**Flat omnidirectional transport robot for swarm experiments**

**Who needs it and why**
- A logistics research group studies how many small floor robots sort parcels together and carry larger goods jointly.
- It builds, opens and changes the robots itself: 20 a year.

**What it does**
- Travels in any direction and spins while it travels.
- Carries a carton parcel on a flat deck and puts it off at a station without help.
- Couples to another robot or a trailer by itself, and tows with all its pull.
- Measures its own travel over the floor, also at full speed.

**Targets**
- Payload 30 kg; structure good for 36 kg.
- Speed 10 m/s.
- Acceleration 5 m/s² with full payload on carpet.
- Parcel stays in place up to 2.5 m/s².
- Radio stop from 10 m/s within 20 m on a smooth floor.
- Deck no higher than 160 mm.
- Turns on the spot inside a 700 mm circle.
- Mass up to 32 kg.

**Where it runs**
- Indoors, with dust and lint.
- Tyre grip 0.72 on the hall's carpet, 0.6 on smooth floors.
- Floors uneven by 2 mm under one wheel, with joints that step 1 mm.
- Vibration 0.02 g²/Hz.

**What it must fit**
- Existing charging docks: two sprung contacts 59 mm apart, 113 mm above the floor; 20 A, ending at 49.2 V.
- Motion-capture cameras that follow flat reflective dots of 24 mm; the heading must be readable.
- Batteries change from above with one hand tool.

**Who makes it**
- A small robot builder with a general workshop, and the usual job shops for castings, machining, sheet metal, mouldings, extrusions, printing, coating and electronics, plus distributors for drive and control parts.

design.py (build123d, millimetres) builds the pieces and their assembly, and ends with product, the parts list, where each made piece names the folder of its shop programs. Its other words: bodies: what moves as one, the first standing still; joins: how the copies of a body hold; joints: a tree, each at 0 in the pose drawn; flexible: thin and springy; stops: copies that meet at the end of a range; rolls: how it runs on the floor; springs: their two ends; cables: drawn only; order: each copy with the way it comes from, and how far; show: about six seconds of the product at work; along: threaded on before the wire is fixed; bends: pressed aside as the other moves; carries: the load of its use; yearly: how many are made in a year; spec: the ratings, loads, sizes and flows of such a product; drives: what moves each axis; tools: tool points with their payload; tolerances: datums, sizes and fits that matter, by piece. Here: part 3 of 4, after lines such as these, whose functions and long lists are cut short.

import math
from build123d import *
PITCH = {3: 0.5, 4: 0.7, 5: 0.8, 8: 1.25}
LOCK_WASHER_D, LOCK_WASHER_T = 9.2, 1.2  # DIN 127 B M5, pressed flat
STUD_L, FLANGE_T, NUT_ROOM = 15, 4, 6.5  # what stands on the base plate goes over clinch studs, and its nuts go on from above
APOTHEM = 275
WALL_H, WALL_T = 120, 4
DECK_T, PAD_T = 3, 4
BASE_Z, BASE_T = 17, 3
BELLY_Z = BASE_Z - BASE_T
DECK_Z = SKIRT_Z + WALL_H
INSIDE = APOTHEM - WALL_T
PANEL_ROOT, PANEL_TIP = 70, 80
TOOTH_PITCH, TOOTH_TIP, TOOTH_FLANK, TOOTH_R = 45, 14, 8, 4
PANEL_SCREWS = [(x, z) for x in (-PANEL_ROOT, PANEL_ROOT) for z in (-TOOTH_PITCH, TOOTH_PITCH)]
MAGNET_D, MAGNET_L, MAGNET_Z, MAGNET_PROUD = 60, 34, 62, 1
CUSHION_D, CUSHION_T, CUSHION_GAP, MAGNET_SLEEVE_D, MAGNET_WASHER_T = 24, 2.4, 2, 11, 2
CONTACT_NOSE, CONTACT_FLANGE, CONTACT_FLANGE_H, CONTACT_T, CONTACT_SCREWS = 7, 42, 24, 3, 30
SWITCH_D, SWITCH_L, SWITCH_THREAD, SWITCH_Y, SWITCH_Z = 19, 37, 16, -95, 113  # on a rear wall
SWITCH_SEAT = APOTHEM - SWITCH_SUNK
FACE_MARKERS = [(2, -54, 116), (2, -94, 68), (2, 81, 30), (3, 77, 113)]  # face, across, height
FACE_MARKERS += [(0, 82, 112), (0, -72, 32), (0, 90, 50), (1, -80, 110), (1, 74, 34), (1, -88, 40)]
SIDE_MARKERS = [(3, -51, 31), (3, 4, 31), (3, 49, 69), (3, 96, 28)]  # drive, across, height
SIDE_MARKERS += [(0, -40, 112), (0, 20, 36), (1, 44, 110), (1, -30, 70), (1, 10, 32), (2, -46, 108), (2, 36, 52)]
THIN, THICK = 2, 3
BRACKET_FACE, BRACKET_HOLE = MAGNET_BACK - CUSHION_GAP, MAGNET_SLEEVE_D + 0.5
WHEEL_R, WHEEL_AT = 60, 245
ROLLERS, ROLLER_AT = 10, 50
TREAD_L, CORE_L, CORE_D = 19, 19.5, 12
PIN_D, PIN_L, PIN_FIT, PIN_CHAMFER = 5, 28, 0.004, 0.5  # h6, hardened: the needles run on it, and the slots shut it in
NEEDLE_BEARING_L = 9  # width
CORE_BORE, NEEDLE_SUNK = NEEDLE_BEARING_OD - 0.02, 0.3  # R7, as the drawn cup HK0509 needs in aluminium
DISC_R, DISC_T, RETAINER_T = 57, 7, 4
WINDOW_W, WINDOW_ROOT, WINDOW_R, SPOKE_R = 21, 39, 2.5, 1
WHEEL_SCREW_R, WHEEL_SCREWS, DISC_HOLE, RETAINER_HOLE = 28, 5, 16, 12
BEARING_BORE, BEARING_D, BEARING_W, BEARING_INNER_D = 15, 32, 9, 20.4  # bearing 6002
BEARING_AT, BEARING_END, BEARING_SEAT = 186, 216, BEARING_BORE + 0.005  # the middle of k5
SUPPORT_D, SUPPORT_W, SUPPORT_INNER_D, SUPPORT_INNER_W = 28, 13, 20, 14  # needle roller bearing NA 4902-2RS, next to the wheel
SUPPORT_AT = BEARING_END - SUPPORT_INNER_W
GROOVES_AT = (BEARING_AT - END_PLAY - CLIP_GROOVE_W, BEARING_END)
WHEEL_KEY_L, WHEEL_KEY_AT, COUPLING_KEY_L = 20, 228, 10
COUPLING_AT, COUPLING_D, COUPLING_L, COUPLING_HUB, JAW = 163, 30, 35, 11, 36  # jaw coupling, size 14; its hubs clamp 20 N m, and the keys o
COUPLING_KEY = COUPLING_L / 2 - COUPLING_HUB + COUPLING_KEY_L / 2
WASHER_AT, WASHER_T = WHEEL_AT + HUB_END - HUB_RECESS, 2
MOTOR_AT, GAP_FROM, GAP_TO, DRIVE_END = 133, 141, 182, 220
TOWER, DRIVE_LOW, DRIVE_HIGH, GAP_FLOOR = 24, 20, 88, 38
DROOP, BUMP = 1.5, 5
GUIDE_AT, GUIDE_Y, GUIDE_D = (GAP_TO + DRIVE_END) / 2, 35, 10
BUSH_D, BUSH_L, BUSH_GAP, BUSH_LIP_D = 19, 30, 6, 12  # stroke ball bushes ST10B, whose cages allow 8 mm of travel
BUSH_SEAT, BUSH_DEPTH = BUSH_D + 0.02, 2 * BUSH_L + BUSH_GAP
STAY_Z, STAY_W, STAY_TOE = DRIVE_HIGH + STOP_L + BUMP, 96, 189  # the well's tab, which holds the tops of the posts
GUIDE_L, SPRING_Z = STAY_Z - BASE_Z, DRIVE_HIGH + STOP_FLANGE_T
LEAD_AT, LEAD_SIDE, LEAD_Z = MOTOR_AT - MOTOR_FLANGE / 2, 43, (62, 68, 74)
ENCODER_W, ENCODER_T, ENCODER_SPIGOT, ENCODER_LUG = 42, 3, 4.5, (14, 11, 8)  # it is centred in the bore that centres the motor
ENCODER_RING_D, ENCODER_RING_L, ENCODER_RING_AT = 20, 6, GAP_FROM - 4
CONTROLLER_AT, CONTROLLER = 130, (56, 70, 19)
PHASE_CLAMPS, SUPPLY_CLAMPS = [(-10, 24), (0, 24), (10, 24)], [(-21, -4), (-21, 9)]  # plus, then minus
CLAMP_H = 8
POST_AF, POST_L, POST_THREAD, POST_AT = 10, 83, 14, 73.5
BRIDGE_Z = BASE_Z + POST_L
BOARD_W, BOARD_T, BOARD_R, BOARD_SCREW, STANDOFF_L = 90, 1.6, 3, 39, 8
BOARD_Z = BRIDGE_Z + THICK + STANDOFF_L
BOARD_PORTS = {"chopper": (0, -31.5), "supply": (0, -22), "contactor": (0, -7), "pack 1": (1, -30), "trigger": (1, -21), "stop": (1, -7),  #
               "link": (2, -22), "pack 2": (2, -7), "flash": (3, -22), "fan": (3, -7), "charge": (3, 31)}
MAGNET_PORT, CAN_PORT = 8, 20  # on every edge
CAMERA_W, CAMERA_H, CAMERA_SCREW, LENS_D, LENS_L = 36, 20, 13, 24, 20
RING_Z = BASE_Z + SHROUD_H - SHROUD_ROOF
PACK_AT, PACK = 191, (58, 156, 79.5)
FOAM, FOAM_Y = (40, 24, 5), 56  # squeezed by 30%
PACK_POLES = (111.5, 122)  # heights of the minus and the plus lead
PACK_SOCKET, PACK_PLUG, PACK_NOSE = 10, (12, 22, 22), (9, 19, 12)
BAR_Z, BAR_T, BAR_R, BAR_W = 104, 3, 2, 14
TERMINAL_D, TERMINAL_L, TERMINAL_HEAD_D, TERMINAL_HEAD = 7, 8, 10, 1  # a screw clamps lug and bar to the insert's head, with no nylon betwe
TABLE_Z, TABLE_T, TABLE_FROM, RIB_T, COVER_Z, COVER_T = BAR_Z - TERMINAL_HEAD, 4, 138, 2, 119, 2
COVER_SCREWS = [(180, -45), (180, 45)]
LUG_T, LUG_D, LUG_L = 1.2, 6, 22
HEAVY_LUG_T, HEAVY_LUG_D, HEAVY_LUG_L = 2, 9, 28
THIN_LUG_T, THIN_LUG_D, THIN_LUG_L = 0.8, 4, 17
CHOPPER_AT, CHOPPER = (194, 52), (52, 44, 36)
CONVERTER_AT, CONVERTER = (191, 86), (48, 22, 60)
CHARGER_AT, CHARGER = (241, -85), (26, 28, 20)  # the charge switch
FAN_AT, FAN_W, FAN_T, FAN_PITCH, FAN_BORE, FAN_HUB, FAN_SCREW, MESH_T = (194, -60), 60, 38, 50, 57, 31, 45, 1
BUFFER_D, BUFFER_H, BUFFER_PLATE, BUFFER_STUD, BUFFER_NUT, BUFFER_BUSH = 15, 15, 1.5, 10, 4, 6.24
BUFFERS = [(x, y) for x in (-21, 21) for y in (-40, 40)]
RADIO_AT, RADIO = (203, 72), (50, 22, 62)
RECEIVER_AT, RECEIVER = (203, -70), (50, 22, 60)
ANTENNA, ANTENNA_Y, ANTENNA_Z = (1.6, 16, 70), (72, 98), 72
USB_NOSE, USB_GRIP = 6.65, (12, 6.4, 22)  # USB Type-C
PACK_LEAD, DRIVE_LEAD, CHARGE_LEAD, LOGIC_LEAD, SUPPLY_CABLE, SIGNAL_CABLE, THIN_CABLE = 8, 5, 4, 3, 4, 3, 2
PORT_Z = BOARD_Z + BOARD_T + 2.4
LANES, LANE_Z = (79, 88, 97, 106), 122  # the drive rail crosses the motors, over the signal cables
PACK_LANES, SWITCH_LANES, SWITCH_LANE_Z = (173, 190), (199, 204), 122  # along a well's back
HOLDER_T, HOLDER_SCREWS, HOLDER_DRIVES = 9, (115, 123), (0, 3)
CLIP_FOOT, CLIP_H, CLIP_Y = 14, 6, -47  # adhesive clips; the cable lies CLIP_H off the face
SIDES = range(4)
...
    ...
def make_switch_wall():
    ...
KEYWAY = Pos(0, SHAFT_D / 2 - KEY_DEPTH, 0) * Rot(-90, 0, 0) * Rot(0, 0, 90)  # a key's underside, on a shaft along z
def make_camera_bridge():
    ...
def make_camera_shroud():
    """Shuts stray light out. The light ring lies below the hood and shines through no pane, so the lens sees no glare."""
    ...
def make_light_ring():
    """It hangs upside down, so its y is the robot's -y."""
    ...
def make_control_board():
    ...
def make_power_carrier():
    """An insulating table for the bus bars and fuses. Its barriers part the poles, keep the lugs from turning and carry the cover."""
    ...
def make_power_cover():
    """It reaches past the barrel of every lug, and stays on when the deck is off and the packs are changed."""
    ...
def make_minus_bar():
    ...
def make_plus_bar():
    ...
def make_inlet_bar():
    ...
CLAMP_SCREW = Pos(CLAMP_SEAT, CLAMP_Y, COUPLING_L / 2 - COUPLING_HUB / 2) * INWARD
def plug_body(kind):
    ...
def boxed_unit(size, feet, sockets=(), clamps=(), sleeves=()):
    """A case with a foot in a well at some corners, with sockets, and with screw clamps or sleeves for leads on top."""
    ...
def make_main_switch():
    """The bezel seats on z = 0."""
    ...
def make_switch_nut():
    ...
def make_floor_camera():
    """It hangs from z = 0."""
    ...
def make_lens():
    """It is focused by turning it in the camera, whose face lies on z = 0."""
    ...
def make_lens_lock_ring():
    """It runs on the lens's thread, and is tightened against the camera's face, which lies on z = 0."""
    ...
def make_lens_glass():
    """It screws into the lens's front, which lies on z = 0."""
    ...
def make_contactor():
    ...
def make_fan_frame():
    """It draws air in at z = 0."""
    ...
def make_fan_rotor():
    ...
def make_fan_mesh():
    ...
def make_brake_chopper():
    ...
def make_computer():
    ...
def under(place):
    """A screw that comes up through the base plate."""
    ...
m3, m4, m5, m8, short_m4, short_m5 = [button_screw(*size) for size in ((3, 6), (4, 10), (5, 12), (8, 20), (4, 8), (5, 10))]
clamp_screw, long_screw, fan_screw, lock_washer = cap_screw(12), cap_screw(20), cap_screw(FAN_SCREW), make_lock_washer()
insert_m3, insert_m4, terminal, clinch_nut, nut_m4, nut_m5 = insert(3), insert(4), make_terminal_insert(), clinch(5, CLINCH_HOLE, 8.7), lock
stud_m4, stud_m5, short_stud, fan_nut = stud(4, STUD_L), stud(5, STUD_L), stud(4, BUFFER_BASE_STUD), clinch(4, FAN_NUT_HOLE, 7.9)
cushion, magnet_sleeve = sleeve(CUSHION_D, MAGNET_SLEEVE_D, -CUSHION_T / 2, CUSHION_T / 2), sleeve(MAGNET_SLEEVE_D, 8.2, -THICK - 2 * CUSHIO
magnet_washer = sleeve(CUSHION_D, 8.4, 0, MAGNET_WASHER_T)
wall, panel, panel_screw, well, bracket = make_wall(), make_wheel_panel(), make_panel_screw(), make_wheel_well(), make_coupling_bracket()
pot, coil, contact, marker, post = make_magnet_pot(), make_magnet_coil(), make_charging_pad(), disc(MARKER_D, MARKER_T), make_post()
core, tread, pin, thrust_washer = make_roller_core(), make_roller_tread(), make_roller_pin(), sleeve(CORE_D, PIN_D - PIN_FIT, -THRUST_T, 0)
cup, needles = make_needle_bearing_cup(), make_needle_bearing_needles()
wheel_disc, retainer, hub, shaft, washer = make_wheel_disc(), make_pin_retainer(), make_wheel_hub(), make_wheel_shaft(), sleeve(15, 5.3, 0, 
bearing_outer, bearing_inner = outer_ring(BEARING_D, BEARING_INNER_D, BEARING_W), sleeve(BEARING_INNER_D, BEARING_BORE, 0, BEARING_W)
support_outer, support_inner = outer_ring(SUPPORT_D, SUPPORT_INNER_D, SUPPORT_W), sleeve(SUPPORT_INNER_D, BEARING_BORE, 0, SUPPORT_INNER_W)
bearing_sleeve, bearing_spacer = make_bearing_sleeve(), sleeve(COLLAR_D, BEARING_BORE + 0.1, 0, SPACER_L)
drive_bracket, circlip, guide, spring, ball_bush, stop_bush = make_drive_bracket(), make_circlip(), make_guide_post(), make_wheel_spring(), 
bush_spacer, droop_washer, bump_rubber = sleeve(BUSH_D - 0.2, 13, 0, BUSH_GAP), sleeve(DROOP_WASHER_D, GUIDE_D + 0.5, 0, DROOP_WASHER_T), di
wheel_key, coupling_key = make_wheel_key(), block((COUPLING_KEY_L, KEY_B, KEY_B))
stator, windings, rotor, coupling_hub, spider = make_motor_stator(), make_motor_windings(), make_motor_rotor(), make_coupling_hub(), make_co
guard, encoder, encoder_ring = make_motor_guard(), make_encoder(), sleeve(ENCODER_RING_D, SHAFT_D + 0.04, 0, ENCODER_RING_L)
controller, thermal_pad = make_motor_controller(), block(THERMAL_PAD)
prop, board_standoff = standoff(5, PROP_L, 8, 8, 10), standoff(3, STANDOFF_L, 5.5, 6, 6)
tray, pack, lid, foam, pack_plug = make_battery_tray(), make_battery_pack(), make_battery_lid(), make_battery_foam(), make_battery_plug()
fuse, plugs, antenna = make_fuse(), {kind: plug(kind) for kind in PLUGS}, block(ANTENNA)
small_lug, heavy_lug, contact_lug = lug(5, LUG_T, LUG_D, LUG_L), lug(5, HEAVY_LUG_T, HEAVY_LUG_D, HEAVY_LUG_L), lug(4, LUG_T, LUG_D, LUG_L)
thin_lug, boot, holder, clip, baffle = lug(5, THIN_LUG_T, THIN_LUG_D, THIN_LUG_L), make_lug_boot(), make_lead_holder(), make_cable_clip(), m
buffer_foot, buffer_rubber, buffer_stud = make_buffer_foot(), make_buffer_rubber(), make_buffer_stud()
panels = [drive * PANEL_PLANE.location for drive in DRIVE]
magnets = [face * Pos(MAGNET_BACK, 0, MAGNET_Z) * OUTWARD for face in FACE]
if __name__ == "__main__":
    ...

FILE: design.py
    wings = [face * Rot(0, 0, 45 * side) * PANEL_PLANE.location * Pos(-side * PANEL_ROOT, z) for face in FACE for side in (-1, 1) for z in (-TOOTH_PITCH, TOOTH_PITCH)]
    contact_holes = [POWER_FACE * place * Pos(*hole) for place in CONTACTS for hole in CONTACT_HOLES]
    switch = SWITCH_FACE * Pos(SWITCH_SEAT, SWITCH_Y, SWITCH_Z) * OUTWARD
    roller_ends = [place * end for place in ROLLER for end in (Location(), FLIP)]
    roller_seats = [place * Pos(0, 0, CORE_L / 2 - NEEDLE_SUNK - NEEDLE_BEARING_L) for place in roller_ends]
    bearings = [axle * Pos(0, 0, BEARING_AT) for axle in AXLE]
    motors = [axle * Pos(0, 0, MOTOR_AT) for axle in AXLE]
    couplings = [axle * Pos(0, 0, COUPLING_AT) * half for axle in AXLE for half in COUPLING_HALVES]
    lids = [place * Pos(0, 0, THIN + POST_L) for place in PACKS]
    bars, fan = POWER_FACE * Pos(0, 0, BAR_Z), FAN_PLACE * Pos(0, 0, MESH_T)
    bump_stops = [drive * Pos(GUIDE_AT, 0, DRIVE_HIGH) for drive in DRIVE]
    magnet_screws = [place * FLIP * Pos(0, 0, THICK + 2 * CUSHION_GAP) for place in magnets]

    assembly = Compound(children=[
        Pos(0, 0, BELLY_Z) * make_base_plate(),  # Base plate-1
        *[at_height(place, BELLY_Z) * stud_m4 for place in FOOT_STUDS],  # Foot stud
        *[at_height(place, BASE_Z + FLANGE_T) * nut_m4 for place in FOOT_STUDS],  # Foot nut
        *[at_height(place, BELLY_Z) * stud_m5 for place in WELL_STUDS + POSTS],  # Frame stud
        Pos(0, 0, DECK_Z) * make_deck_plate(),  # Deck plate-1
        Pos(0, 0, DECK_Z + DECK_T) * make_deck_pad(),  # Deck pad-1
        *[at_height(place, DECK_Z + DECK_T) * short_m5 for place in DECK_SCREWS],  # Deck screw
        SWITCH_FACE * make_switch_wall(),  # Switch wall-1
        *[face * wall for face in FACE[1:3]],  # Wall
        POWER_FACE * make_charging_wall(),  # Charging wall-1
        *[place * insert_m3 for place in wings],  # Panel insert
        *[face * boss * insert_m4 for face in FACE for boss in WALL_BOSSES],  # Boss insert
        *[face * boss * Pos(0, 0, THICK) * m4 for face in FACE for boss in WALL_BOSSES],  # Boss screw, thread lock
        *[at_height(place, BASE_Z) * FLIP * insert_m4 for place in WALL_SCREWS],  # Wall insert
        *[under(place) * m4 for place in WALL_SCREWS],  # Wall screw, thread lock
        *[place * panel for place in panels],  # Wheel panel
        *[place * Pos(x, y, WALL_T - 0.04) * panel_screw for place in panels for x, y in PANEL_SCREWS],  # Panel screw
        *[FACE[k] * Pos(APOTHEM, y, z) * OUTWARD * marker for k, y, z in FACE_MARKERS],  # Marker
        *[DRIVE[k] * Pos(APOTHEM, y, z) * OUTWARD * marker for k, y, z in SIDE_MARKERS],  # Marker
        *[face * bracket for face in FACE],  # Coupling bracket
        *[at_height(place, BASE_Z + THICK) * clinch_nut for place in BRACKET_SCREWS],  # Bracket nut
        *[under(place) * short_m5 for place in BRACKET_SCREWS],  # Bracket screw, thread lock
        *[place * pot for place in magnets],  # Coupling magnet
        *[place * coil for place in magnets],  # Coupling magnet coil
        *[place * Pos(0, 0, -CUSHION_GAP / 2 - z) * cushion for place in magnets for z in (0, CUSHION_GAP + THICK)],  # Magnet cushion
        *[place * magnet_sleeve for place in magnets],  # Magnet sleeve
        *[place * magnet_washer for place in magnet_screws],  # Magnet washer
        *[place * Pos(0, 0, MAGNET_WASHER_T) * m8 for place in magnet_screws],  # Magnet screw, thread lock
        *[POWER_FACE * place * contact for place in CONTACTS],  # Charging pad
        *[place * insert_m4 for place in contact_holes],  # Pad insert
        *[place * Pos(0, 0, CONTACT_T + lift) * m4 for place, lift in zip(contact_holes, (LUG_T, 0, LUG_T, 0))],  # Pad screw, thread lock
        *[place * contact_lug for place in CONTACT_LUGS],  # Pad lug
        switch * make_main_switch(),  # Main switch-1
        switch * Pos(0, 0, -WALL_T) * make_switch_nut(),  # Switch nut-1
        *[drive * well for drive in DRIVE],  # Wheel well
        *[drive * baffle for drive in DRIVE],  # Well baffle
        *[drive * hole * insert_m3 for drive in DRIVE for hole in BAFFLE_HOLES],  # Baffle insert
        *[drive * hole * Pos(0, 0, THIN) * m3 for drive in DRIVE for hole in BAFFLE_HOLES],  # Baffle screw, thread lock
        *[at_height(place, BASE_Z + THIN) * nut_m5 for place in WELL_STUDS],  # Well nut
        *[at_height(place, DECK_Z - sheet) * FLIP * clinch_nut for place, sheet in zip(DECK_SCREWS, [THIN] * 4 + [THICK] * 4)],  # Deck nut
        *[place * core for place in ROLLER],  # Roller core
        *[place * tread for place in ROLLER],  # Roller tread
        *[place * Pos(0, 0, -PIN_L / 2) * pin for place in ROLLER],  # Roller pin
        *[place * cup for place in roller_seats],  # Roller bearing cup
        *[place * needles for place in roller_seats],  # Roller bearing needles
        *[place * Pos(0, 0, WINDOW_W / 2) * thrust_washer for place in roller_ends],  # Thrust washer
        *[row * wheel_disc for row in ROW],  # Wheel disc
        *[row * Pos(0, 0, DISC_T) * retainer for row in ROW],  # Pin retainer
        *[row * place * Pos(0, 0, DISC_T + RETAINER_T) * long_screw for row in ROW for place in DISC_SCREWS],  # Wheel screw, thread lock
        *[wheel * hub for wheel in WHEEL],  # Wheel hub
        *[axle * shaft for axle in AXLE],  # Wheel shaft
        *[axle * Pos(0, 0, WHEEL_KEY_AT) * KEYWAY * wheel_key for axle in AXLE],  # Wheel key
        *[axle * Pos(0, 0, WASHER_AT) * washer for axle in AXLE],  # Axle washer
        *[axle * Pos(0, 0, WASHER_AT + WASHER_T) * m5 for axle in AXLE],  # Axle screw, thread lock
        *[place * bearing_outer for place in bearings],  # Wheel bearing outer ring
        *[place * bearing_inner for place in bearings],  # Wheel bearing inner ring
        *[axle * Pos(0, 0, SUPPORT_AT + (SUPPORT_INNER_W - SUPPORT_W) / 2) * support_outer for axle in AXLE],  # Support bearing outer ring
        *[axle * Pos(0, 0, SUPPORT_AT) * support_inner for axle in AXLE],  # Support bearing inner ring
        *[axle * Pos(0, 0, BEARING_AT + BEARING_W) * bearing_sleeve for axle in AXLE],  # Bearing sleeve
        *[axle * Pos(0, 0, BEARING_AT + BEARING_W) * bearing_spacer for axle in AXLE],  # Bearing spacer
        *[axle * Pos(0, 0, u) * circlip for axle in AXLE for u in GROOVES_AT],  # Circlip
        *[drive * drive_bracket for drive in DRIVE],  # Drive bracket
        *[at_height(place, DRIVE_HIGH - depth) * ball_bush for place in GUIDE_FEET for depth in (BUSH_DEPTH, BUSH_L)],  # Ball bush
        *[at_height(place, DRIVE_HIGH - BUSH_L - BUSH_GAP) * bush_spacer for place in GUIDE_FEET],  # Bush spacer
        *[at_height(place, DRIVE_HIGH) * stop_bush for place in GUIDE_FEET],  # Stop bush
        *[at_height(place, SPRING_Z) * spring for place in GUIDE_FEET],  # Wheel spring
        *[at_height(place, BASE_Z) * droop_washer for place in GUIDE_FEET],  # Droop washer
        *[place * buffer_stud for place in bump_stops],  # Bump buffer stud
        *[place * Pos(0, 0, BUFFER_PLATE) * bump_rubber for place in bump_stops],  # Bump buffer rubber
        *[place * Pos(0, 0, BASE_Z) * guide for place in GUIDE_FEET],  # Guide post
        *[at_height(place, STAY_Z + THIN) * m5 for place in GUIDE_FEET],  # Stay screw, thread lock
        *[under(place) * m5 for place in GUIDE_FEET],  # Guide screw, thread lock
        *[place * coupling_hub for place in couplings],  # Coupling hub
        *[place * Pos(0, 0, COUPLING_KEY) * KEYWAY * coupling_key for place in couplings],  # Coupling key
        *[place * CLAMP_SCREW * clamp_screw for place in couplings],  # Clamp screw, thread lock
        *[place * spider for place in couplings[::2]],  # Coupling spider

        *[place * stator for place in motors],  # Motor stator
        *[place * windings for place in motors],  # Motor windings
        *[place * rotor for place in motors],  # Motor rotor
        *[place * Pos(x, y, ENCODER_T) * long_screw for place in ENCODERS for x, y in MOTOR_SCREWS],  # Motor screw, thread lock
        *[axle * Pos(0, 0, ENCODER_RING_AT) * encoder_ring for axle in AXLE],  # Encoder ring
        *[place * encoder for place in ENCODERS],  # Encoder
        *[drive * guard for drive in DRIVE],  # Motor guard
        *[DRIVE[k] * holder for k in HOLDER_DRIVES],  # Lead holder
        *[DRIVE[k] * hole * insert_m3 for k in HOLDER_DRIVES for hole in HOLDER_HOLES],  # Holder insert
        *[DRIVE[k] * hole * Pos(0, 0, THIN) * m3 for k in HOLDER_DRIVES for hole in HOLDER_HOLES],  # Holder screw, thread lock
        *[place * clip for place in CLIPS],  # Cable clip
        *[place * controller for place in CONTROLLERS],  # Motor controller
        *[place * thermal_pad for place in CONTROLLERS],  # Thermal pad
        *[place * post for place in POSTS],  # Post
        Pos(0, 0, BRIDGE_Z) * make_camera_bridge(),  # Camera bridge-1
        *[at_height(place, BRIDGE_Z + THICK) * prop for place in POSTS[:4]],  # Deck standoff
        CAMERA * make_floor_camera(),  # Floor camera-1
        CAMERA * Pos(0, 0, -CAMERA_H) * make_lens(),  # Lens-1
        CAMERA * Pos(0, 0, -CAMERA_H) * make_lens_lock_ring(),  # Lens lock ring-1
        CAMERA * Pos(0, 0, -CAMERA_H - LENS_L) * make_lens_glass(),  # Lens glass-1
        *[CAMERA * Pos(x, y, THICK) * m3 for x, y in CAMERA_SCREWS],  # Camera screw, thread lock
        Pos(0, 0, BASE_Z) * make_camera_shroud(),  # Camera shroud-1
        Pos(0, 0, RING_Z) * FLIP * make_light_ring(),  # Light ring-1
        *[at_height(place, RING_Z) * FLIP * insert_m3 for place in RING_SCREWS],  # Ring insert
        *[at_height(place, RING_Z - BOARD_T) * FLIP * m3 for place in RING_SCREWS],  # Ring screw, thread lock
        Pos(0, 0, BOARD_Z) * make_control_board(),  # Control board-1
        *[at_height(place, BRIDGE_Z + THICK) * board_standoff for place in BOARD_SCREWS],  # Board standoff
        *[at_height(place, BOARD_Z + BOARD_T) * m3 for place in BOARD_SCREWS],  # Board screw, thread lock
        *[place * tray for place in PACKS],  # Battery tray
        *[place * Pos(0, 0, THIN) * pack for place in PACKS],  # Battery pack
        *[place * Pos(0, 0, THIN) * PACK_OUTLET * pack_plug for place in PACKS],  # Battery plug
        *[place * lid for place in lids],  # Battery lid
        *[place * Pos(0, y, -FOAM[2]) * foam for place in lids for y in (-FOAM_Y, FOAM_Y)],  # Battery foam
        *[place * Pos(0, 0, POST_L + THICK) * m5 for place in POSTS[4:]],  # Lid screw
        POWER_FACE * make_power_carrier(),  # Power carrier-1
        *[on_bar(place, -BAR_T - TERMINAL_HEAD) * terminal for place in BAR_TERMINALS],  # Terminal insert
        *[on_bar(place, -TERMINAL_HEAD) * terminal for place in FUSE_TERMINALS],  # Terminal insert
        bars * make_minus_bar(),  # Minus bar-1
        bars * make_plus_bar(),  # Plus bar-1
        bars * make_inlet_bar(),  # Inlet bar-1
        *[on_bar(place) * fuse for place in PACK_FUSES],  # Pack fuse
        *[on_bar(place) * fuse for place in BRANCH_FUSES],  # Branch fuse
        on_bar(CHARGE_FUSE) * fuse,  # Charge fuse-1
        on_bar(LOGIC_FUSE) * fuse,  # Logic fuse-1
        *[place * small_lug for place in LUGS],  # Cable lug
        *[place * thin_lug for place in THIN_LUGS],  # Logic lug
        *[place * heavy_lug for place in HEAVY_LUGS],  # Battery lug
        *[place * boot for place in HEAVY_LUGS],  # Lug boot
        *[place * lock_washer for place in TERMINAL_SCREWS],  # Terminal washer
        *[place * Pos(0, 0, LOCK_WASHER_T) * m5 for place in TERMINAL_SCREWS],  # Terminal screw
        POWER_FACE * Pos(0, 0, COVER_Z) * make_power_cover(),  # Power cover-1
        *[POWER_FACE * Pos(x, y, COVER_Z) * insert_m4 for x, y in COVER_SCREWS],  # Cover insert
        *[POWER_FACE * Pos(x, y, COVER_Z + COVER_T) * short_m4 for x, y in COVER_SCREWS],  # Cover screw
        CONTACTOR * make_contactor(),  # Contactor-1
        CHOPPER_PLACE * make_brake_chopper(),  # Brake chopper-1
        CONVERTER_PLACE * boxed_unit(CONVERTER, unit_feet(CONVERTER), CONVERTER_SOCKETS, sleeves=CONVERTER_SLEEVES),  # Converter-1
        CHARGER_PLACE * boxed_unit(CHARGER, unit_feet(CHARGER), CHARGER_SOCKETS, CHARGER_CLAMPS),  # Charge switch-1
        FAN_PLACE * make_fan_mesh(),  # Fan mesh-1
        fan * make_fan_frame(),  # Fan frame-1
        fan * make_fan_rotor(),  # Fan rotor-1
        *[under(place) * fan_nut for place in FAN_SCREWS],  # Fan nut
        *[at_height(place, BASE_Z + MESH_T + FAN_T) * fan_screw for place in FAN_SCREWS],  # Fan screw, thread lock
        COMPUTER_PLACE * make_computer(),  # Computer-1
        *[at_height(place, BELLY_Z) * short_stud for place in BUFFER_PLACES],  # Computer stud
        *[place * buffer_foot for place in BUFFER_PLACES],  # Buffer foot
        *[place * buffer_rubber for place in BUFFER_PLACES],  # Buffer rubber
        *[place * buffer_stud for place in BUFFER_PLACES],  # Buffer stud
        *[COMPUTER_PLACE * Pos(x, y, FLANGE_T) * nut_m4 for x, y in BUFFERS],  # Computer nut
        RADIO_PLACE * boxed_unit(RADIO, unit_feet(RADIO), RADIO_SOCKETS, sleeves=RADIO_JACKS),  # Radio-1
        *[COMPUTER_FACE * Pos(INSIDE - ANTENNA[0] / 2, y, ANTENNA_Z - ANTENNA[2] / 2) * antenna for y in ANTENNA_Y],  # Antenna
        RECEIVER_PLACE * boxed_unit(RECEIVER, unit_feet(RECEIVER), RECEIVER_SOCKETS),  # Stop receiver-1
        *[place * plugs["Signal plug"] for host, place in PLUGS["Signal plug"]],  # Signal plug
        *[place * plugs["Supply plug"] for host, place in PLUGS["Supply plug"]],  # Supply plug
        *[place * plugs["CAN plug"] for host, place in PLUGS["CAN plug"]],  # CAN plug
        *[place * plugs["Encoder plug"] for host, place in PLUGS["Encoder plug"]],  # Encoder plug
        *[place * plugs["Stop plug"] for host, place in PLUGS["Stop plug"]],  # Stop plug
        *[place * plugs["USB plug"] for host, place in PLUGS["USB plug"]],  # USB plug
    ])


# ---------------------------------------------------------------- names, bodies and joints
UNLOCKED = ("Deck screw", "Panel screw", "Lid screw", "Terminal screw", "Cover screw")  # undone in service, or on spring washers


def titled(name):
    """The other screws come with a nylon patch on the thread, which harms no plastic."""
    return f"{name}, thread lock" if name.endswith("screw") and name not in UNLOCKED else name


def one(name, index=0):
    return f"{titled(name)}-{index + 1}"


def copies(name, count, batch=0):
    """The names of one batch of a piece's copies."""
    return [one(name, batch * count + i) for i in range(count)]


def point(place, x=0, y=0, z=0):
    return [round(v, 3) for v in (place * Pos(x, y, z)).position]


def way(place, x=0, y=0, z=1):
    return [round(v, 5) for v in (place * Pos(x, y, z)).position - place.position]


WALLS = ["Switch wall-1", "Wall-1", "Wall-2", "Charging wall-1"]
PER_WHEEL = 2 * ROLLERS
TURNS_WITH_WHEEL = {
    "Wheel hub": 1, "Wheel disc": 2, "Pin retainer": 2, "Wheel screw": 2 * WHEEL_SCREWS, "Roller pin": PER_WHEEL, "Roller bearing needles": 2 * PER_WHEEL, "Thrust washer": 2 * PER_WHEEL,
    "Wheel shaft": 1, "Wheel key": 1, "Axle washer": 1, "Axle screw": 1, "Wheel bearing inner ring": 1, "Support bearing inner ring": 1, "Bearing spacer": 1, "Coupling hub": 2, "Coupling key": 2,
    "Clamp screw": 2, "Coupling spider": 1, "Motor rotor": 1, "Encoder ring": 1,
}
RIDES_WITH_DRIVE = {
    "Drive bracket": 1, "Ball bush": 4, "Bush spacer": 2, "Stop bush": 2, "Bump buffer stud": 1, "Bump buffer rubber": 1, "Wheel bearing outer ring": 1, "Support bearing outer ring": 1, "Bearing sleeve": 1, "Circlip": 2,
    "Motor stator": 1, "Motor windings": 1, "Motor screw": 4, "Encoder": 1, "Encoder plug": 1,
}
bodies = {"frame": ["Base plate-1"], "fan": ["Fan rotor-1"]}
for body, pieces in (("drive", RIDES_WITH_DRIVE), ("wheel", TURNS_WITH_WHEEL)):
    bodies |= {f"{body} {k + 1}": [copy for name, count in pieces.items() for copy in copies(name, count, k)] for k in SIDES}
bodies |= {f"roller {i + 1}": [one("Roller core", i), one("Roller tread", i), *copies("Roller bearing cup", 2, i)] for i in range(len(ROLLER))}
joints = [{"name": f"suspension {k + 1}", "type": "slide", "on": "frame", "moves": f"drive {k + 1}", "at": point(DRIVE[k], GUIDE_AT, 0, WHEEL_R), "axis": [0, 0, 1], "range": [-DROOP, BUMP]}
          for k in SIDES]  # below 0 the wheel follows a dip in the floor
joints += [{"name": f"wheel {k + 1}", "type": "hinge", "on": f"drive {k + 1}", "moves": f"wheel {k + 1}", "at": point(WHEEL[k]), "axis": way(WHEEL[k])} for k in SIDES]
joints += [{"name": f"roller {i + 1}", "type": "hinge", "on": f"wheel {i // PER_WHEEL + 1}", "moves": f"roller {i + 1}", "at": point(place), "axis": way(place)} for i, place in enumerate(ROLLER)]
joints += [{"name": "fan", "type": "hinge", "on": "frame", "moves": "fan", "at": point(FAN_PLACE, z=FAN_T / 2), "axis": [0, 0, 1]}]
stops = [{"joint": f"suspension {k + 1}", "at": end, "between": pair} for k in SIDES
         for end, pair in ((-DROOP, [one("Drive bracket", k), one("Droop washer", 2 * k)]), (BUMP, [one("Stop bush", 2 * k), one("Wheel well", k)]))]
springs = [{"copy": one("Wheel spring", i), "from": [f"drive {i // 2 + 1}", point(place, z=SPRING_Z)], "to": ["frame", point(place, z=STAY_Z)]} for i, place in enumerate(GUIDE_FEET)]

PLUGGED = [(one(kind, i), host, place) for kind in PLUGS for i, (host, place) in enumerate(PLUGS[kind])]
STUDS = copies("Foot stud", len(FOOT_STUDS)) + copies("Frame stud", len(WELL_STUDS + POSTS)) + copies("Computer stud", 4) + copies("Fan nut", 2)
TERMINALS = copies("Terminal insert", len(BAR_TERMINALS + FUSE_TERMINALS))
MARKED = [WALLS[k] for k, y, z in FACE_MARKERS] + [one("Wheel panel", k) if abs(y) < PANEL_ROOT else WALLS[k] for k, y, z in SIDE_MARKERS]
joins = [["Deck pad-1", "Deck plate-1", "glue"]] + [[copy, "Base plate-1", "press"] for copy in STUDS]
joins += [[one("Marker", i), host, "glue"] for i, host in enumerate(MARKED)]
joins += [[copy, host, "press"] for copy, host, place in PLUGGED]  # they latch as well
joins += [[copy, host, "glue"] for copy, host in zip(copies("Antenna", 2) + copies("Battery foam", 4), [WALLS[1]] * 2 + sorted(copies("Battery lid", 2) * 2))]
joins += [[one("Battery plug", i), one("Battery pack", i), "press"] for i in range(2)]
joins += [[one("Lug boot", i), one("Battery lug", i), "glue"] for i in range(4)]  # its own lining
joins += [[one("Cable clip", k), one("Coupling bracket", k), "glue"] for k in SIDES]
# The knurled brass inserts are melted into the nylon, not pressed in cold
joins += [[one("Holder insert", i), one("Lead holder", i // 2), "press"] for i in range(4)]
joins += [[one("Baffle insert", i), one("Well baffle", i // 2), "press"] for i in range(8)]
joins += [[copy, "Charging wall-1", "press"] for copy in copies("Pad insert", 4)]
joins += [[copy, "Camera shroud-1", "press"] for copy in copies("Ring insert", 3)]
joins += [[copy, "Power carrier-1", "press"] for copy in copies("Cover insert", 2) + TERMINALS]
for k in SIDES:
    joins += [[copy, WALLS[k], "press"] for copy in copies("Panel insert", 4, k) + copies("Boss insert", 2, k) + copies("Wall insert", 2, k)]
    joins += [[copy, one("Coupling bracket", k), "press"] for copy in [*copies("Bracket nut", 2, k), one("Deck nut", 4 + k)]]
    joins += [[one("Deck nut", k), one("Wheel well", k), "press"]]
    joins += [[copy, one("Drive bracket", k), "glue"] for copy in copies("Ball bush", 4, k)]  # retaining compound
    joins += [[one(ring, k), one("Wheel shaft", k), "press"] for ring in ("Wheel bearing inner ring", "Support bearing inner ring")]
    joins += [[one("Support bearing outer ring", k), one("Bearing sleeve", k), "glue"]]  # retaining compound
    joins += [[hub, one(shaft, k), "clamp"] for hub, shaft in zip(copies("Coupling hub", 2, k), ("Wheel shaft", "Motor rotor"))]
    joins += [[key, one(shaft, k), "glue"] for key, shaft in zip(copies("Coupling key", 2, k), ("Wheel shaft", "Motor rotor"))]  # retaining compound, as the keyways are open
    joins += [[one("Encoder ring", k), one("Motor rotor", k), "glue"], [one("Thermal pad", k), one("Motor controller", k), "glue"]]
for i in range(len(ROLLER)):
    joins += [[one("Roller tread", i), one("Roller core", i), "overmould"]]
    joins += [[copy, one("Roller core", i), "press"] for copy in copies("Roller bearing cup", 2, i)]


# ---------------------------------------------------------------- order of assembly
ABOVE, BELOW = [0, 0, 1], [0, 0, -1]


def put(names, source=None, travel=20):
    names = [names] if isinstance(names, str) else names
    return {"put": names, "from": source, "travel": travel} if source else {"put": names}


def group(name, *steps):
    return {"group": name, "steps": list(steps)}


def plug_steps(*hosts):
    return [put(copy, way(place), USB_NOSE + 1) for copy, host, place in PLUGGED if host.startswith(hosts)]


def nuts(studs):
    return [one("Foot nut", i) for i, place in enumerate(FOOT_STUDS) if any(place is stud for stud in studs)]


def roller_steps(i):
    cups, needles, washers = [copies(name, 2, i) for name in ("Roller bearing cup", "Roller bearing needles", "Thrust washer")]
    return group(
        f"roller {i + 1}",
        put(one("Roller core", i)),
        put(one("Roller tread", i), way(ROLLER[i]), CORE_L + 2),  # it is moulded on the core, not pushed on
        put([cups[0], needles[0]], way(ROLLER[i]), NEEDLE_BEARING_L + 2),
        put([cups[1], needles[1]], way(ROLLER[i], z=-1), NEEDLE_BEARING_L + 2),
        put(one("Roller pin", i), way(ROLLER[i]), PIN_L),
        put(washers[0], way(ROLLER[i]), 6),
        put(washers[1], way(ROLLER[i], z=-1), 6),
    )


def wheel_steps(k):
    steps = [put(one("Wheel hub", k))]
    for row in (2 * k, 2 * k + 1):
        side = way(ROW[row])
        steps += [put(one("Wheel disc", row), side, 25), put([f"@roller {row * ROLLERS + i + 1}" for i in range(ROLLERS)], side, 30)]
        steps += [put(one("Pin retainer", row), side), put(copies("Wheel screw", WHEEL_SCREWS, row), side, 30)]
    return group(f"wheel {k + 1}", *steps)


def drive_steps(k):
    out, inward, left, right = way(AXLE[k]), way(AXLE[k], z=-1), way(AXLE[k], 0, 1, 0), way(AXLE[k], 0, -1, 0)
    balls, needles = [[one(f"{name} bearing {ring} ring", k) for ring in ("outer", "inner")] for name in ("Wheel", "Support")]
    clips = copies("Circlip", 2, k)
    hubs, keys, bushes, holder = copies("Coupling hub", 2, k), copies("Coupling key", 2, k), copies("Ball bush", 4, k), []
    if k in HOLDER_DRIVES:
        i = HOLDER_DRIVES.index(k)
        holder = [put(f"@holder {i + 1}", inward, 35), put(copies("Holder screw", 2, i), out, 55)]
    return [
        group(f"shaft {k + 1}", put(one("Wheel shaft", k)), put(balls, out, 70), put(one("Bearing spacer", k), out, 60),
              put(one("Bearing sleeve", k), out, 60), put(needles, out, 60), put([keys[0], one("Wheel key", k)], left, 10)),
        group(f"motor {k + 1}", put([one(name, k) for name in ("Motor stator", "Motor windings", "Motor rotor")]), put(one("Encoder ring", k), out, 25), put(keys[1], right, 10)),
        group(f"drive {k + 1}", put(one("Drive bracket", k)), put(bushes[::2], ABOVE, 70), put(copies("Bush spacer", 2, k), ABOVE, 40), put(bushes[1::2], ABOVE, 35),
              put([one("Bump buffer stud", k), one("Bump buffer rubber", k)], ABOVE),
              {"put": [one("Encoder", k)], "path": [way(AXLE[k], z=2 * ENCODER_SPIGOT), [0, 0, WHEEL_R]]}, put(f"@motor {k + 1}", inward, 40), put(copies("Motor screw", 4, k), out, 125),
              put(hubs[1], out, 80), put(one("Coupling spider", k), out, 80), put(hubs[0], out, 80),
              put(clips[0], out, 40), put(f"@shaft {k + 1}", out, 60), put(clips[1], out, 40), put(copies("Clamp screw", 2, k), ABOVE, 45), *plug_steps(one("Encoder", k)),
              put(f"@wheel {k + 1}", out, 40), put(one("Axle washer", k), out), put(one("Axle screw", k), out, 30)),
        group(f"baffle {k + 1}", put(one("Well baffle", k)), put(copies("Baffle insert", 2, k), inward)),
        group(f"well {k + 1}", put(one("Wheel well", k)), put(one("Deck nut", k), BELOW, 120), *holder,
              {"put": [f"@baffle {k + 1}"], "path": [way(AXLE[k], z=5), [0, 0, -WALL_H]]}, put(copies("Baffle screw", 2, k), inward, 40)),
    ]


def wall_steps(k):
    out, inward, inserts = way(FACE[k], 1, 0, 0), way(FACE[k], -1, 0, 0), copies("Panel insert", 4, k)
    steps = [put(WALLS[k]), put(inserts[:2], way(DRIVE[k], 1, 0, 0)), put(inserts[2:], way(DRIVE[k], 0, 1, 0)), put(copies("Boss insert", 2, k), inward), put(copies("Wall insert", 2, k), BELOW)]
    if FACE[k] is SWITCH_FACE:
        steps += [put("Main switch-1", out, 45), put("Switch nut-1", inward, 40)]
    if FACE[k] is COMPUTER_FACE:
        steps += [put(copies("Antenna", 2), inward)]
    if FACE[k] is POWER_FACE:
        steps += [put(copies(name, count), inward, 30) for name, count in (("Pad insert", 4), ("Charging pad", 2), ("Pad lug", 2), ("Pad screw", 4))]
    return [
        group(f"coupling {k + 1}", put(one("Coupling bracket", k)), put(copies("Bracket nut", 2, k), ABOVE, 120), put(one("Deck nut", 4 + k), BELOW, 120),
              put(one("Magnet sleeve", k), out, 30), put(one("Magnet cushion", 2 * k), out, 30), put(one("Magnet cushion", 2 * k + 1), inward, 30),
              put([one("Coupling magnet", k), one("Coupling magnet coil", k)], out, 30), put(one("Magnet washer", k), inward, 30), put(one("Magnet screw", k), inward, 40),
              put(one("Cable clip", k), out, 30)),
        group(f"wall {k + 1}", *steps, put(f"@coupling {k + 1}", inward, 60), put(copies("Boss screw", 2, k), inward, 30)),
    ]


def each(name):
    return [f"@{name} {k + 1}" for k in SIDES]


WASHERS, SCREWS = [copies(name, len(TERMINAL_SCREWS)) for name in ("Terminal washer", "Terminal screw")]
order = [roller_steps(i) for i in range(len(ROLLER))] + [wheel_steps(k) for k in SIDES]
order += [group(f"holder {i + 1}", put(one("Lead holder", i)), put(copies("Holder insert", 2, i), way(AXLE[k]))) for i, k in enumerate(HOLDER_DRIVES)]
order += [step for k in SIDES for step in drive_steps(k) + wall_steps(k)]
order += [group(f"controller {k + 1}", put(one("Motor controller", k)), put(one("Thermal pad", k), BELOW)) for k in SIDES]
order += [group(f"lid {i + 1}", put(one("Battery lid", i)), put(copies("Battery foam", 2, i), BELOW)) for i in range(2)]
order += [group(f"lug {i + 1}", put(one("Battery lug", i)), put(one("Lug boot", i), way(place, 1, 0, 0))) for i, place in enumerate(HEAVY_LUGS)]
order += [
    group("shroud", put("Camera shroud-1"), put(copies("Ring insert", 3), BELOW, 30), put("Light ring-1", BELOW, 25), put(copies("Ring screw", 3), BELOW, 30)),
    group("lens", put("Lens-1"), put("Lens lock ring-1", ABOVE)),
    group("bridge", put("Camera bridge-1"), put("Floor camera-1", BELOW), put(copies("Camera screw", 4), ABOVE), put("@lens", BELOW), put("Lens glass-1", BELOW), *plug_steps("Floor camera"),
          put(copies("Board standoff", 4), ABOVE), put("Control board-1", ABOVE), put(copies("Board screw", 4), ABOVE)),
    group("carrier", put("Power carrier-1"), put(copies("Cover insert", 2) + TERMINALS, ABOVE, 30)),
    group("deck", put("Deck plate-1"), put("Deck pad-1", ABOVE)),
    put("Base plate-1"), put(STUDS, BELOW, STUD_L + 5),
    # From here on the base plate lies flat, and everything comes from above or from the side
    put(each("controller") + ["@shroud"], ABOVE, 30), put(nuts(CONTROLLER_STUDS + SHROUD_STUDS), ABOVE, 50),
    put(copies("Battery tray", 2), ABOVE, 40), put(copies("Post", 8), ABOVE, 60),
    put(copies("Droop washer", 8), ABOVE), put(each("drive"), ABOVE, 130), put(copies("Guide post", 8), ABOVE, 110), put(copies("Stop bush", 8), ABOVE, 40), put(copies("Wheel spring", 8), ABOVE, 40),
    put(each("well"), ABOVE, 120), put(copies("Well nut", 8), ABOVE, 120), put(copies("Stay screw", 8), ABOVE, 40),
    put(copies("Motor guard", 4), ABOVE, 120), put(nuts(GUARD_STUDS), ABOVE, 120),
    put("@bridge", ABOVE, 80), put(copies("Deck standoff", 4), ABOVE, 45),
    *[put([one(name, i) for name in ("Buffer stud", "Buffer rubber", "Buffer foot")], ABOVE, 120) for i in range(4)], put("Fan mesh-1", ABOVE, 120), put(["Fan frame-1", "Fan rotor-1"], ABOVE, 120),
    put(["Contactor-1", "Brake chopper-1", "Converter-1", "Charge switch-1", "Radio-1", "Stop receiver-1", "Computer-1"], ABOVE, 120),
    put(nuts(UNIT_STUDS) + copies("Fan screw", 2) + copies("Computer nut", 4), ABOVE, 120),
    *plug_steps("Motor controller", "Computer", "Converter", "Radio", "Stop receiver", "Charge switch"),
    put("@carrier", ABOVE, 120), put(nuts(CARRIER_STUDS), ABOVE, 120), put(["Minus bar-1", "Plus bar-1", "Inlet bar-1"], ABOVE, 30),
    put(WASHERS[-1], ABOVE, 35), put(SCREWS[-1], ABOVE, 40),  # the inlet bar to the contactor, before a bracket's tab comes near
    *[put(f"@wall {k + 1}", way(FACE[k], 1, 0, 0), 70) for k in SIDES],
    *[step for k in SIDES for step in (put(one("Wheel panel", k), way(AXLE[k])), put(copies("Panel screw", 4, k), way(AXLE[k])))],
    # Fuses and packs go in last: only the deck and the lids come off to change the packs, and the deck and the cover for a fuse
    put(copies("Pack fuse", 2) + copies("Branch fuse", 5) + ["Charge fuse-1", "Logic fuse-1"], ABOVE, 35),
    put(copies("Cable lug", len(LUGS)), ABOVE, 35), put(each("lug"), ABOVE, 35), put(copies("Logic lug", 2), ABOVE, 35),
    put(WASHERS[:-1], ABOVE, 35), put(SCREWS[:-1], ABOVE, 40),
    {"put": ["Power cover-1"], "path": [[0, 0, 3], way(POWER_FACE, -10, 0, 0), [0, 0, 20]]}, put(copies("Cover screw", 2), ABOVE),
    put(copies("Battery pack", 2), ABOVE, 120), put(["@lid 1", "@lid 2"], ABOVE, 40), put(copies("Lid screw", 4), ABOVE, 45),
    *[put(one("Battery plug", i), way(PACKS[i], 0, -1, 0), PACK_NOSE[2] + 1) for i in range(2)], *plug_steps("Battery pack"),
    put("@deck", ABOVE), put(copies("Deck screw", 8), ABOVE),
    # The robot is turned over once, onto its pad
    put(copies("Guide screw", 8) + copies("Bracket screw", 8) + copies("Wall screw", 8), BELOW),
    *[put(one("Marker", i), way(FACE[k], 1, 0, 0), 5) for i, (k, y, z) in enumerate(FACE_MARKERS)],
    *[put(one("Marker", len(FACE_MARKERS) + i), way(AXLE[k]), 5) for i, (k, y, z) in enumerate(SIDE_MARKERS)],
]


# ---------------------------------------------------------------- harness
# Rails
#   44.4 V: two packs in parallel, 400 Wh together, 90 A lasting and 225 A for seconds each; they are changed as a pair.
#     Each has one two-pole plug, 16 mm2 leads and a 100 A fuse ahead of the inlet bar.
#   Drive rail, 44.4 V: inlet bar, contactor, plus bar. The four drives draw 80 A together at full load and speed, and 324 A for a second at 14.4 kW.
#     Each motor controller and the brake chopper has a 50 A fuse and a 6 mm2 pair.
#   Charging, 20 A: plus pad, charge switch, 30 A fuse, inlet bar; 4 mm2. The switch is open at rest and blocks backward, so the packs can't feed the pads.
#     The dock feeds it, and it closes only while a thermistor in each pack reads 5 to 45 C, also in a flat or switched-off robot; a missing pack or lead keeps it open.
#     The dock stops at 49.2 V. The chopper conducts from 51 V: above a full pack's 50.4 V, and below its protection's 51.6 V. Under that the packs take a stop's 67 A, for 2 s at most.
#   Logic rail, 44.4 V 3.4 A: inlet bar, 5 A fuse, main switch, converter; 1.5 mm2.
#   12 V, 12.5 A, from the converter: computer 2.5 A; control board 4.7 A, of which the four magnets take 2.7 A and the fan 1.5 A.
#   3.3 V is made on the control board, for its own chips. The computer's USB feeds camera and radio.
# Motors, sensors and switches
#   Motors 1 to 4: motor controllers 1 to 4 (80 A lasting; 10 N m takes 84 A), three 6 mm2 silicone leads each.
#     The controllers limit the windings' heat by current and time. There is no friction brake.
#   Encoders 1 to 4: the same controllers' encoder inputs, 5 V, one six-core cable each.
#   Motor controllers: CAN and both run lines from the control board, one six-core cable each.
#   Coupling magnets, contactor coil and light ring: a low-side switch on the control board and a cable each; the contactor's has two more cores for its mirror contact.
#     The body fan has 12 V, minus and a PWM core from the same board. Magnets, fan and light ring have a fuse each.
#     Of two coupled magnets only one is switched on; the other is its armature.
#   Packs' thermistors, two in each: a three-core cable from each pack to the control board, which limits braking and calls off the dock by the first.
#     The second ones only pass over the board's copper, to a three-core cable that brings them and minus to the charge switch.
#   Chopper's cut-out: a two-core cable to the control board. If the contact opens or the cable is off, the robot stops, and stays at walking pace.
#   Floor camera: USB 3 to the computer, trigger from the control board. The inertial sensor is on the control board.
#   Stop, on command or when the radio is lost: the receiver drops run lines A and B at once, each from an output of its own. Either alone makes all four controllers brake.
#     In every socket a run line has only minus for its neighbour. The receiver's test pulses find a bridge, and the microcontroller reads both lines:
#     if they differ for 50 ms, or the mirror contact shows a welded contactor, it brakes over CAN and allows no new start.
#     From 10 m/s a stop takes 2.4 s and 12 m toward a white face and 3.4 s and 17 m toward an orange one at a friction of 0.6; at 0.4, 5.1 s at most.
#     The delayed contact feeds the contactor's coil, and cuts the drive rail after 6 s. One eight-core cable to the control board, where its 12 V have a fuse of their own.
#     If the 12 V fail, both run lines drop with the contactor: the motors then feed their own controllers, and brake into the chopper.
#   The computer drives its own fan. Radio: USB to the computer, and a coaxial cable to each antenna.
# Air: the body fan blows 85 m3/h in through its mesh, past controllers and computer, whose 100 W warm it by 4 K. The baffles shut the wells, so each motor gets 13 m3/h:
#   its 100 W at rated torque warm that by 24 K, and its 55 W at the grip of a smooth floor by 13 K.
# The cables end at the sockets of the two boards; their plugs there are left out
BEND = 3.4  # radius, in diameters
RED, BLACK, GREY, BLUE, YELLOW = "#c0281e rubber", "black rubber", "grey rubber", "#2458a6 rubber", "#e6b800 rubber"
PHASE_COLOURS = (BLUE, YELLOW, "#2e8b3d rubber")
FAN_OUT, DIVE = 56, 135  # signal cables leave a guard's side at the first, and its end at the second
MAGNET_LANE, PLUS, MINUS = -95, 0, 1


def at(place, x=0, y=0, z=0):
    return (place * Pos(x, y, z)).position


def level(corner, z):
    return Vector(corner.X, corner.Y, z)


def lead(d, finish, *corners, rides="frame"):
    """A cable through its corners, each of them rounded; up to the end of its first bend it rides on a body."""
    through = [(corners[0], corners[1] - corners[0])]
    for before, corner, after in zip(corners, corners[1:], corners[2:]):
        into, out = (corner - before).normalized(), (after - corner).normalized()
        half, radius = math.radians(into.get_angle(out)) / 2, BEND * d
        middle = corner + (out - into).normalized() * radius * (1 / math.cos(half) - 1)
        through += [(corner - into * radius * math.tan(half), into), (middle, into + out), (corner + out * radius * math.tan(half), out)]
    through += [(corners[-1], corners[-1] - corners[-2])]
    return {"d": d, "finish": finish,
            "through": [[rides if i < 4 else "frame", [round(v, 2) for v in spot], [round(v, 4) for v in heading.normalized()]] for i, (spot, heading) in enumerate(through)]}


def from_plug(host, index, run):
    place, sockets = SOCKETS[host]
    kind, socket = sockets[index]
    return [at(place * socket, z=plug_body(kind)[2] + more) for more in (0, run)]


def from_lug(place, run, barrel=LUG_D, length=LUG_L):
    return [at(place, length + more, 0, barrel / 2 + 0.1) for more in (0, run)]


def from_port(edge, across, reach):
    return [at(DRIVE[edge], u, across, PORT_Z) for u in (BOARD_W / 2, reach)]


def to_clamp(place, size, clamp, z):
    """Straight down into a unit's screw clamp or sleeve."""
    top = at(place, *clamp, size[2] + CLAMP_H)
    return [level(top, z), top]


def to_controller(k, pole, z=LANE_Z):
    return to_clamp(CONTROLLERS[k], CONTROLLER, SUPPLY_CLAMPS[pole], z)


def lane(k, u, start, end, z=LANE_Z):
    """Across drive k."""
    return [at(DRIVE[k], u, v, z) for v in (start, end)]


def power(d, t, z):
    return at(POWER_FACE, d, t, z)


def drive_cables(k):
    drive, face, controller, clipped = DRIVE[k], FACE[k], one("Motor controller", k), BRACKET_FACE + CLIP_H
    return [
        *[lead(DRIVE_LEAD, colour, at(drive, LEAD_AT, LEAD_SIDE, z), at(drive, LEAD_AT, LEAD_SIDE + 10, z), *to_clamp(CONTROLLERS[k], CONTROLLER, clamp, z), rides=f"drive {k + 1}")
          for z, clamp, colour in zip(LEAD_Z, PHASE_CLAMPS, PHASE_COLOURS)],
        lead(SIGNAL_CABLE, GREY, *from_plug(one("Encoder", k), 0, 6), *from_plug(controller, 1, 17)[::-1], rides=f"drive {k + 1}"),
        lead(SIGNAL_CABLE, "#7a4fa0 rubber", *from_port(k, CAN_PORT, FAN_OUT), *from_plug(controller, 0, 55)[::-1]),
        lead(SIGNAL_CABLE, BLACK, *from_port(k, MAGNET_PORT, DIVE), at(face, 168, MAGNET_LANE, 94), at(face, 236, MAGNET_LANE, MAGNET_Z), at(face, clipped, -68, MAGNET_Z),
             at(face, clipped, -MAGNET_D / 2 - 3, MAGNET_Z)),
    ]

def pack_lead(index):
    """From a battery lug, through a holder, to its pole of a pack's plug."""
    pack, k, u, z = PACKS[index // 2], HOLDER_DRIVES[index // 2], PACK_LANES[index % 2], PACK_POLES[index % 2]
    start, rise = from_lug(HEAVY_LUGS[index], 6, HEAVY_LUG_D, HEAVY_LUG_L)
    climb = [rise, at(DRIVE[k], u, (-20, 20)[index // 2], z)] if index % 2 else []
    return lead(PACK_LEAD, (BLACK, RED)[index % 2], start, *climb, at(pack, 0, PACK_AT - u * math.sqrt(2), z - BASE_Z), at(pack, 0, -PACK_SOCKET - PACK_PLUG[2], z - BASE_Z))


def to_switch(index):
    """From its lane to a terminal of the main switch."""
    return [at(SWITCH_FACE, d, SWITCH_Y, SWITCH_Z + 8 * index - 4) for d in (SWITCH_LANES[index] * math.sqrt(2) + SWITCH_Y, SWITCH_SEAT - SWITCH_L)]


def from_thin_lug(index, run):
    return from_lug(THIN_LUGS[index], run, THIN_LUG_D, THIN_LUG_L)


pad_plus, pad_minus = [from_lug(place, 16) for place in CONTACT_LUGS]
cables = [cable for k in SIDES for cable in drive_cables(k)] + [pack_lead(index) for index in range(4)]
cables += [
    # drive rail
    lead(DRIVE_LEAD, RED, *from_lug(BRANCH_LUGS[0], 6), *lane(0, LANES[1], -44, 30), *to_controller(0, PLUS)),
    lead(DRIVE_LEAD, BLACK, *from_lug(RETURN_LUGS[0], 6), *lane(0, LANES[2], -30, 64), *to_controller(0, MINUS)),
    lead(DRIVE_LEAD, RED, *from_lug(BRANCH_LUGS[1], 6), *lane(0, LANES[0], -56, 46), *lane(1, LANES[1], -37, 30), *to_controller(1, PLUS)),
    lead(DRIVE_LEAD, BLACK, *from_lug(RETURN_LUGS[1], 6), *lane(0, LANES[3], -18, 68), *lane(1, LANES[3], -50, 49), *to_controller(1, MINUS)),
    lead(DRIVE_LEAD, RED, *from_lug(BRANCH_LUGS[4], 6), *lane(3, LANES[1], 44, -30), *to_controller(2, PLUS)),
    lead(DRIVE_LEAD, BLACK, *from_lug(RETURN_LUGS[4], 6), *lane(3, LANES[3], 23, -30), *to_controller(2, MINUS)),
    lead(DRIVE_LEAD, RED, *from_lug(BRANCH_LUGS[3], 17), *to_controller(3, PLUS, 47)),
    lead(DRIVE_LEAD, BLACK, *from_lug(RETURN_LUGS[3], 13), power(103, -16, 85), *to_controller(3, MINUS, 51)),
    lead(DRIVE_LEAD, RED, *from_lug(BRANCH_LUGS[2], 32), power(118, 24, 92), *to_clamp(CHOPPER_PLACE, CHOPPER, CHOPPER_SLEEVES[PLUS], 75)),
    lead(DRIVE_LEAD, BLACK, *from_lug(RETURN_LUGS[2], 10), power(137, 116, 71), *to_clamp(CHOPPER_PLACE, CHOPPER, CHOPPER_SLEEVES[MINUS], 82)),
    # charging
    lead(CHARGE_LEAD, RED, *pad_plus, *to_clamp(CHARGER_PLACE, CHARGER, CHARGER_CLAMPS[1], 53)),
    lead(CHARGE_LEAD, RED, *from_lug(CHARGE_LUG, 14), *to_clamp(CHARGER_PLACE, CHARGER, CHARGER_CLAMPS[0], 80)),
    lead(CHARGE_LEAD, BLACK, *pad_minus, power(231, 80, 94), power(202, 53, 85), power(170, 11, 78), power(151, -18, 78), power(133, -64, 92), *from_lug(RETURN_LUGS[5], 29)[::-1]),
    # logic rail and 12 V
    lead(LOGIC_LEAD, RED, *from_thin_lug(0, 6), *lane(0, SWITCH_LANES[1], -40, 30, SWITCH_LANE_Z), *to_switch(1)),
    lead(LOGIC_LEAD, RED, *to_switch(0)[::-1], *lane(0, SWITCH_LANES[0], 30, -29, SWITCH_LANE_Z), *to_clamp(CONVERTER_PLACE, CONVERTER, CONVERTER_SLEEVES[PLUS], 92)),
    lead(LOGIC_LEAD, BLACK, *from_thin_lug(1, 23), power(140, 69, 78), *to_clamp(CONVERTER_PLACE, CONVERTER, CONVERTER_SLEEVES[MINUS], 101)),
    lead(SUPPLY_CABLE, BLACK, *from_plug("Converter-1", 0, 15), power(121, 68, 96), power(73, 37, 109), *from_port(*BOARD_PORTS["supply"], 51)[::-1]),
    lead(SUPPLY_CABLE, BLACK, *from_plug("Converter-1", 1, 17), power(129, 63, 91), power(57, 12, 100), power(11, 23, 65), power(-32, 2, 80), power(-86, 12, 87), *from_plug("Computer-1", 1, 6)[::-1]),
    # contactor, chopper, fan, stop, light and thermistors
    lead(SIGNAL_CABLE, BLACK, *from_port(*BOARD_PORTS["contactor"], 130), power(130, 60, 96), at(CONTACTOR * COIL_SLEEVE, z=15), at(CONTACTOR * COIL_SLEEVE)),
    lead(SIGNAL_CABLE, BLACK, *from_port(*BOARD_PORTS["fan"], 136), power(132, -69, 86), at(FAN_PLACE, -FAN_W / 2 - 7, 15, FAN_T - 1), at(FAN_PLACE, -FAN_W / 2, 15, FAN_T - 1)),
    lead(SUPPLY_CABLE, YELLOW, *from_port(*BOARD_PORTS["stop"], 150), *from_plug("Stop receiver-1", 0, 25)[::-1]),
    lead(SIGNAL_CABLE, BLACK, *from_port(*BOARD_PORTS["flash"], 61), at(FACE[2], 57, 18, 97), at(RING_PLUG, z=63), at(RING_PLUG, z=RING_Z + 7)),
    lead(THIN_CABLE, GREY, *from_port(*BOARD_PORTS["pack 1"], 60), at(FACE[0], 160, 50, 114), *from_plug("Battery pack-1", 0, 20)[::-1]),
    lead(THIN_CABLE, GREY, *from_port(*BOARD_PORTS["pack 2"], 150), *from_plug("Battery pack-2", 0, 20)[::-1]),
    lead(THIN_CABLE, GREY, *from_port(*BOARD_PORTS["charge"], 53), power(95, -25, 69), power(163, -92, 39), power(238, -113, 40), *from_plug("Charge switch-1", 0, 10)[::-1]),
    lead(THIN_CABLE, GREY, *from_port(*BOARD_PORTS["chopper"], 56), power(130, 40, 60), at(CHOPPER_PLACE * CUT_OUT_SLEEVE, z=15), at(CHOPPER_PLACE * CUT_OUT_SLEEVE)),
    # camera, computer and radio
    lead(SIGNAL_CABLE, GREY, *from_port(*BOARD_PORTS["trigger"], 56), at(FACE[0], 82, 16, 90), *from_plug("Floor camera-1", 1, 15)[::-1]),
    lead(SUPPLY_CABLE, BLUE, *from_plug("Floor camera-1", 0, 8), at(COMPUTER_FACE, POST_AT, 12, 92), *from_plug("Computer-1", 0, 12)[::-1]),
    lead(SIGNAL_CABLE, GREY, *from_port(*BOARD_PORTS["link"], 51), *from_plug("Computer-1", 2, 2)[::-1]),
    lead(SUPPLY_CABLE, BLUE, *from_plug("Computer-1", 3, 19), at(COMPUTER_FACE, 134, 56, 80), *from_plug("Radio-1", 0, 10)[::-1]),
    *[lead(THIN_CABLE, BLACK, *to_clamp(RADIO_PLACE, RADIO, jack, 100)[::-1], *[at(COMPUTER_FACE, d, y, 100) for d in (250, INSIDE - ANTENNA[0])]) for jack, y in zip(RADIO_JACKS, ANTENNA_Y)],
]


# ---------------------------------------------------------------- product
def made(folder, material, finish):
    return {"folder": folder, "material": material, "finish": finish}


def bought(name, material, finish, grams, *threads):
    return {"bought": name, "material": material, "finish": finish, "grams": grams} | ({"threads": list(threads)} if threads else {})


def thread(size, start, end, male=False, pitch=None):
    return {"male": male, "d": size, "pitch": pitch or PITCH[size], "from": list(start), "to": list(end)}


def standard(name, finish, *pieces):
    return {titled(piece): {"bought": name, "finish": finish} for piece in pieces}


MOTOR = "brushless outrunner motor 80 x 72, ventilated, 80 KV, 48 V, 3.6 kW, 6.6 N m rated, 10 N m peak, keyed shaft 12"
NEEDLE_BEARING = "drawn cup needle bearing HK0509, 5 x 9 x 9"
SUPPORT_BEARING = "sealed needle roller bearing NA 4902-2RS, 15 x 28 x 13, inner ring 14 wide, static rating at least 8 kN"
HOLDING_MAGNET = "holding electromagnet 60 x 34, 12 V 8 W, 1000 N"
BUFFER = "rubber buffer mount 15 x 15 M4, stud 10 mm and tapped hole"
BUMP_BUFFER = "rubber stop buffer 15 x 15, stud M4 x 10, 70 Shore A, 90 N/mm"
RING_ENCODER = "through-hole magnetic encoder, absolute 14 bit, 5 V, SPI, spigot 32, with a diametrically magnetised ring for a 12 mm shaft"
FAN = "high-pressure axial fan 60 x 60 x 38 with solid corners, 12 V 18 W, PWM input, 105 m3/h, 800 Pa"
SWITCH = "latching panel push switch 19 mm, 60 V 5 A"
ALUMINIUM, SHEET, ALLOY = "aluminium 6061-T6", "aluminium 5052-H32", "aluminium 7075-T6"

product = {
    "name": "Omnidirectional transport robot",
    "yearly": 20,
    "pieces": {
        "Base plate": made("base_plate", ALUMINIUM, "black anodised aluminium"),
        "Deck plate": made("deck_plate", ALUMINIUM, "aluminium"),
        "Deck pad": made("deck_pad", "felt", "#ff9448 felt"),
        "Wall": made("wall", "PA12", "white plastic"),
        "Charging wall": made("charging_wall", "PA12", "white plastic"),
        "Switch wall": made("switch_wall", "PA12", "white plastic"),
        "Wheel panel": made("wheel_panel", "ABS", "#d8691f plastic"),
        "Charging pad": made("charging_pad", "brass C360", "gold"),
        "Coupling bracket": made("coupling_bracket", SHEET, "aluminium"),
        "Wheel well": made("wheel_well", SHEET, "aluminium"),
        "Well baffle": made("well_baffle", "PA12", "black plastic"),
        "Post": made("post", ALUMINIUM, "aluminium"),
        "Roller core": made("roller_core", ALUMINIUM, "grey anodised aluminium"),
        "Roller tread": made("roller_tread", "TPU", "black rubber"),
        "Wheel disc": made("wheel_disc", ALLOY, "aluminium"),
        "Pin retainer": made("pin_retainer", ALLOY, "aluminium"),
        "Wheel hub": made("wheel_hub", ALLOY, "aluminium"),
        "Wheel shaft": made("wheel_shaft", "alloy steel 42CrMo4", "steel"),
        "Bearing sleeve": made("bearing_sleeve", "alloy steel 42CrMo4", "steel"),
        "Drive bracket": made("drive_bracket", ALUMINIUM, "aluminium"),
        "Guide post": made("guide_post", "hardened shaft steel", "ground steel"),
        "Wheel spring": made("wheel_spring", "spring steel", "spring steel"),
        "Motor guard": made("motor_guard", "PA12", "black plastic"),
        "Lead holder": made("lead_holder", "PA12", "black plastic"),
        "Camera bridge": made("camera_bridge", ALUMINIUM, "aluminium"),
        "Camera shroud": made("camera_shroud", "PA12", "black plastic"),
        "Light ring": made("light_ring", "FR4", "white plastic"),
        "Control board": made("control_board", "FR4", "green plastic"),
        "Battery tray": made("battery_tray", SHEET, "aluminium"),
        "Battery lid": made("battery_lid", ALUMINIUM, "aluminium"),
        "Battery foam": made("battery_foam", "foam", "dark grey foam"),
        "Power carrier": made("power_carrier", "PA12", "black plastic"),
        "Power cover": made("power_cover", "PC", "clear"),
        "Minus bar": made("minus_bar", "copper", "tin"),
        "Plus bar": made("plus_bar", "copper", "tin"),
        "Inlet bar": made("inlet_bar", "copper", "tin"),
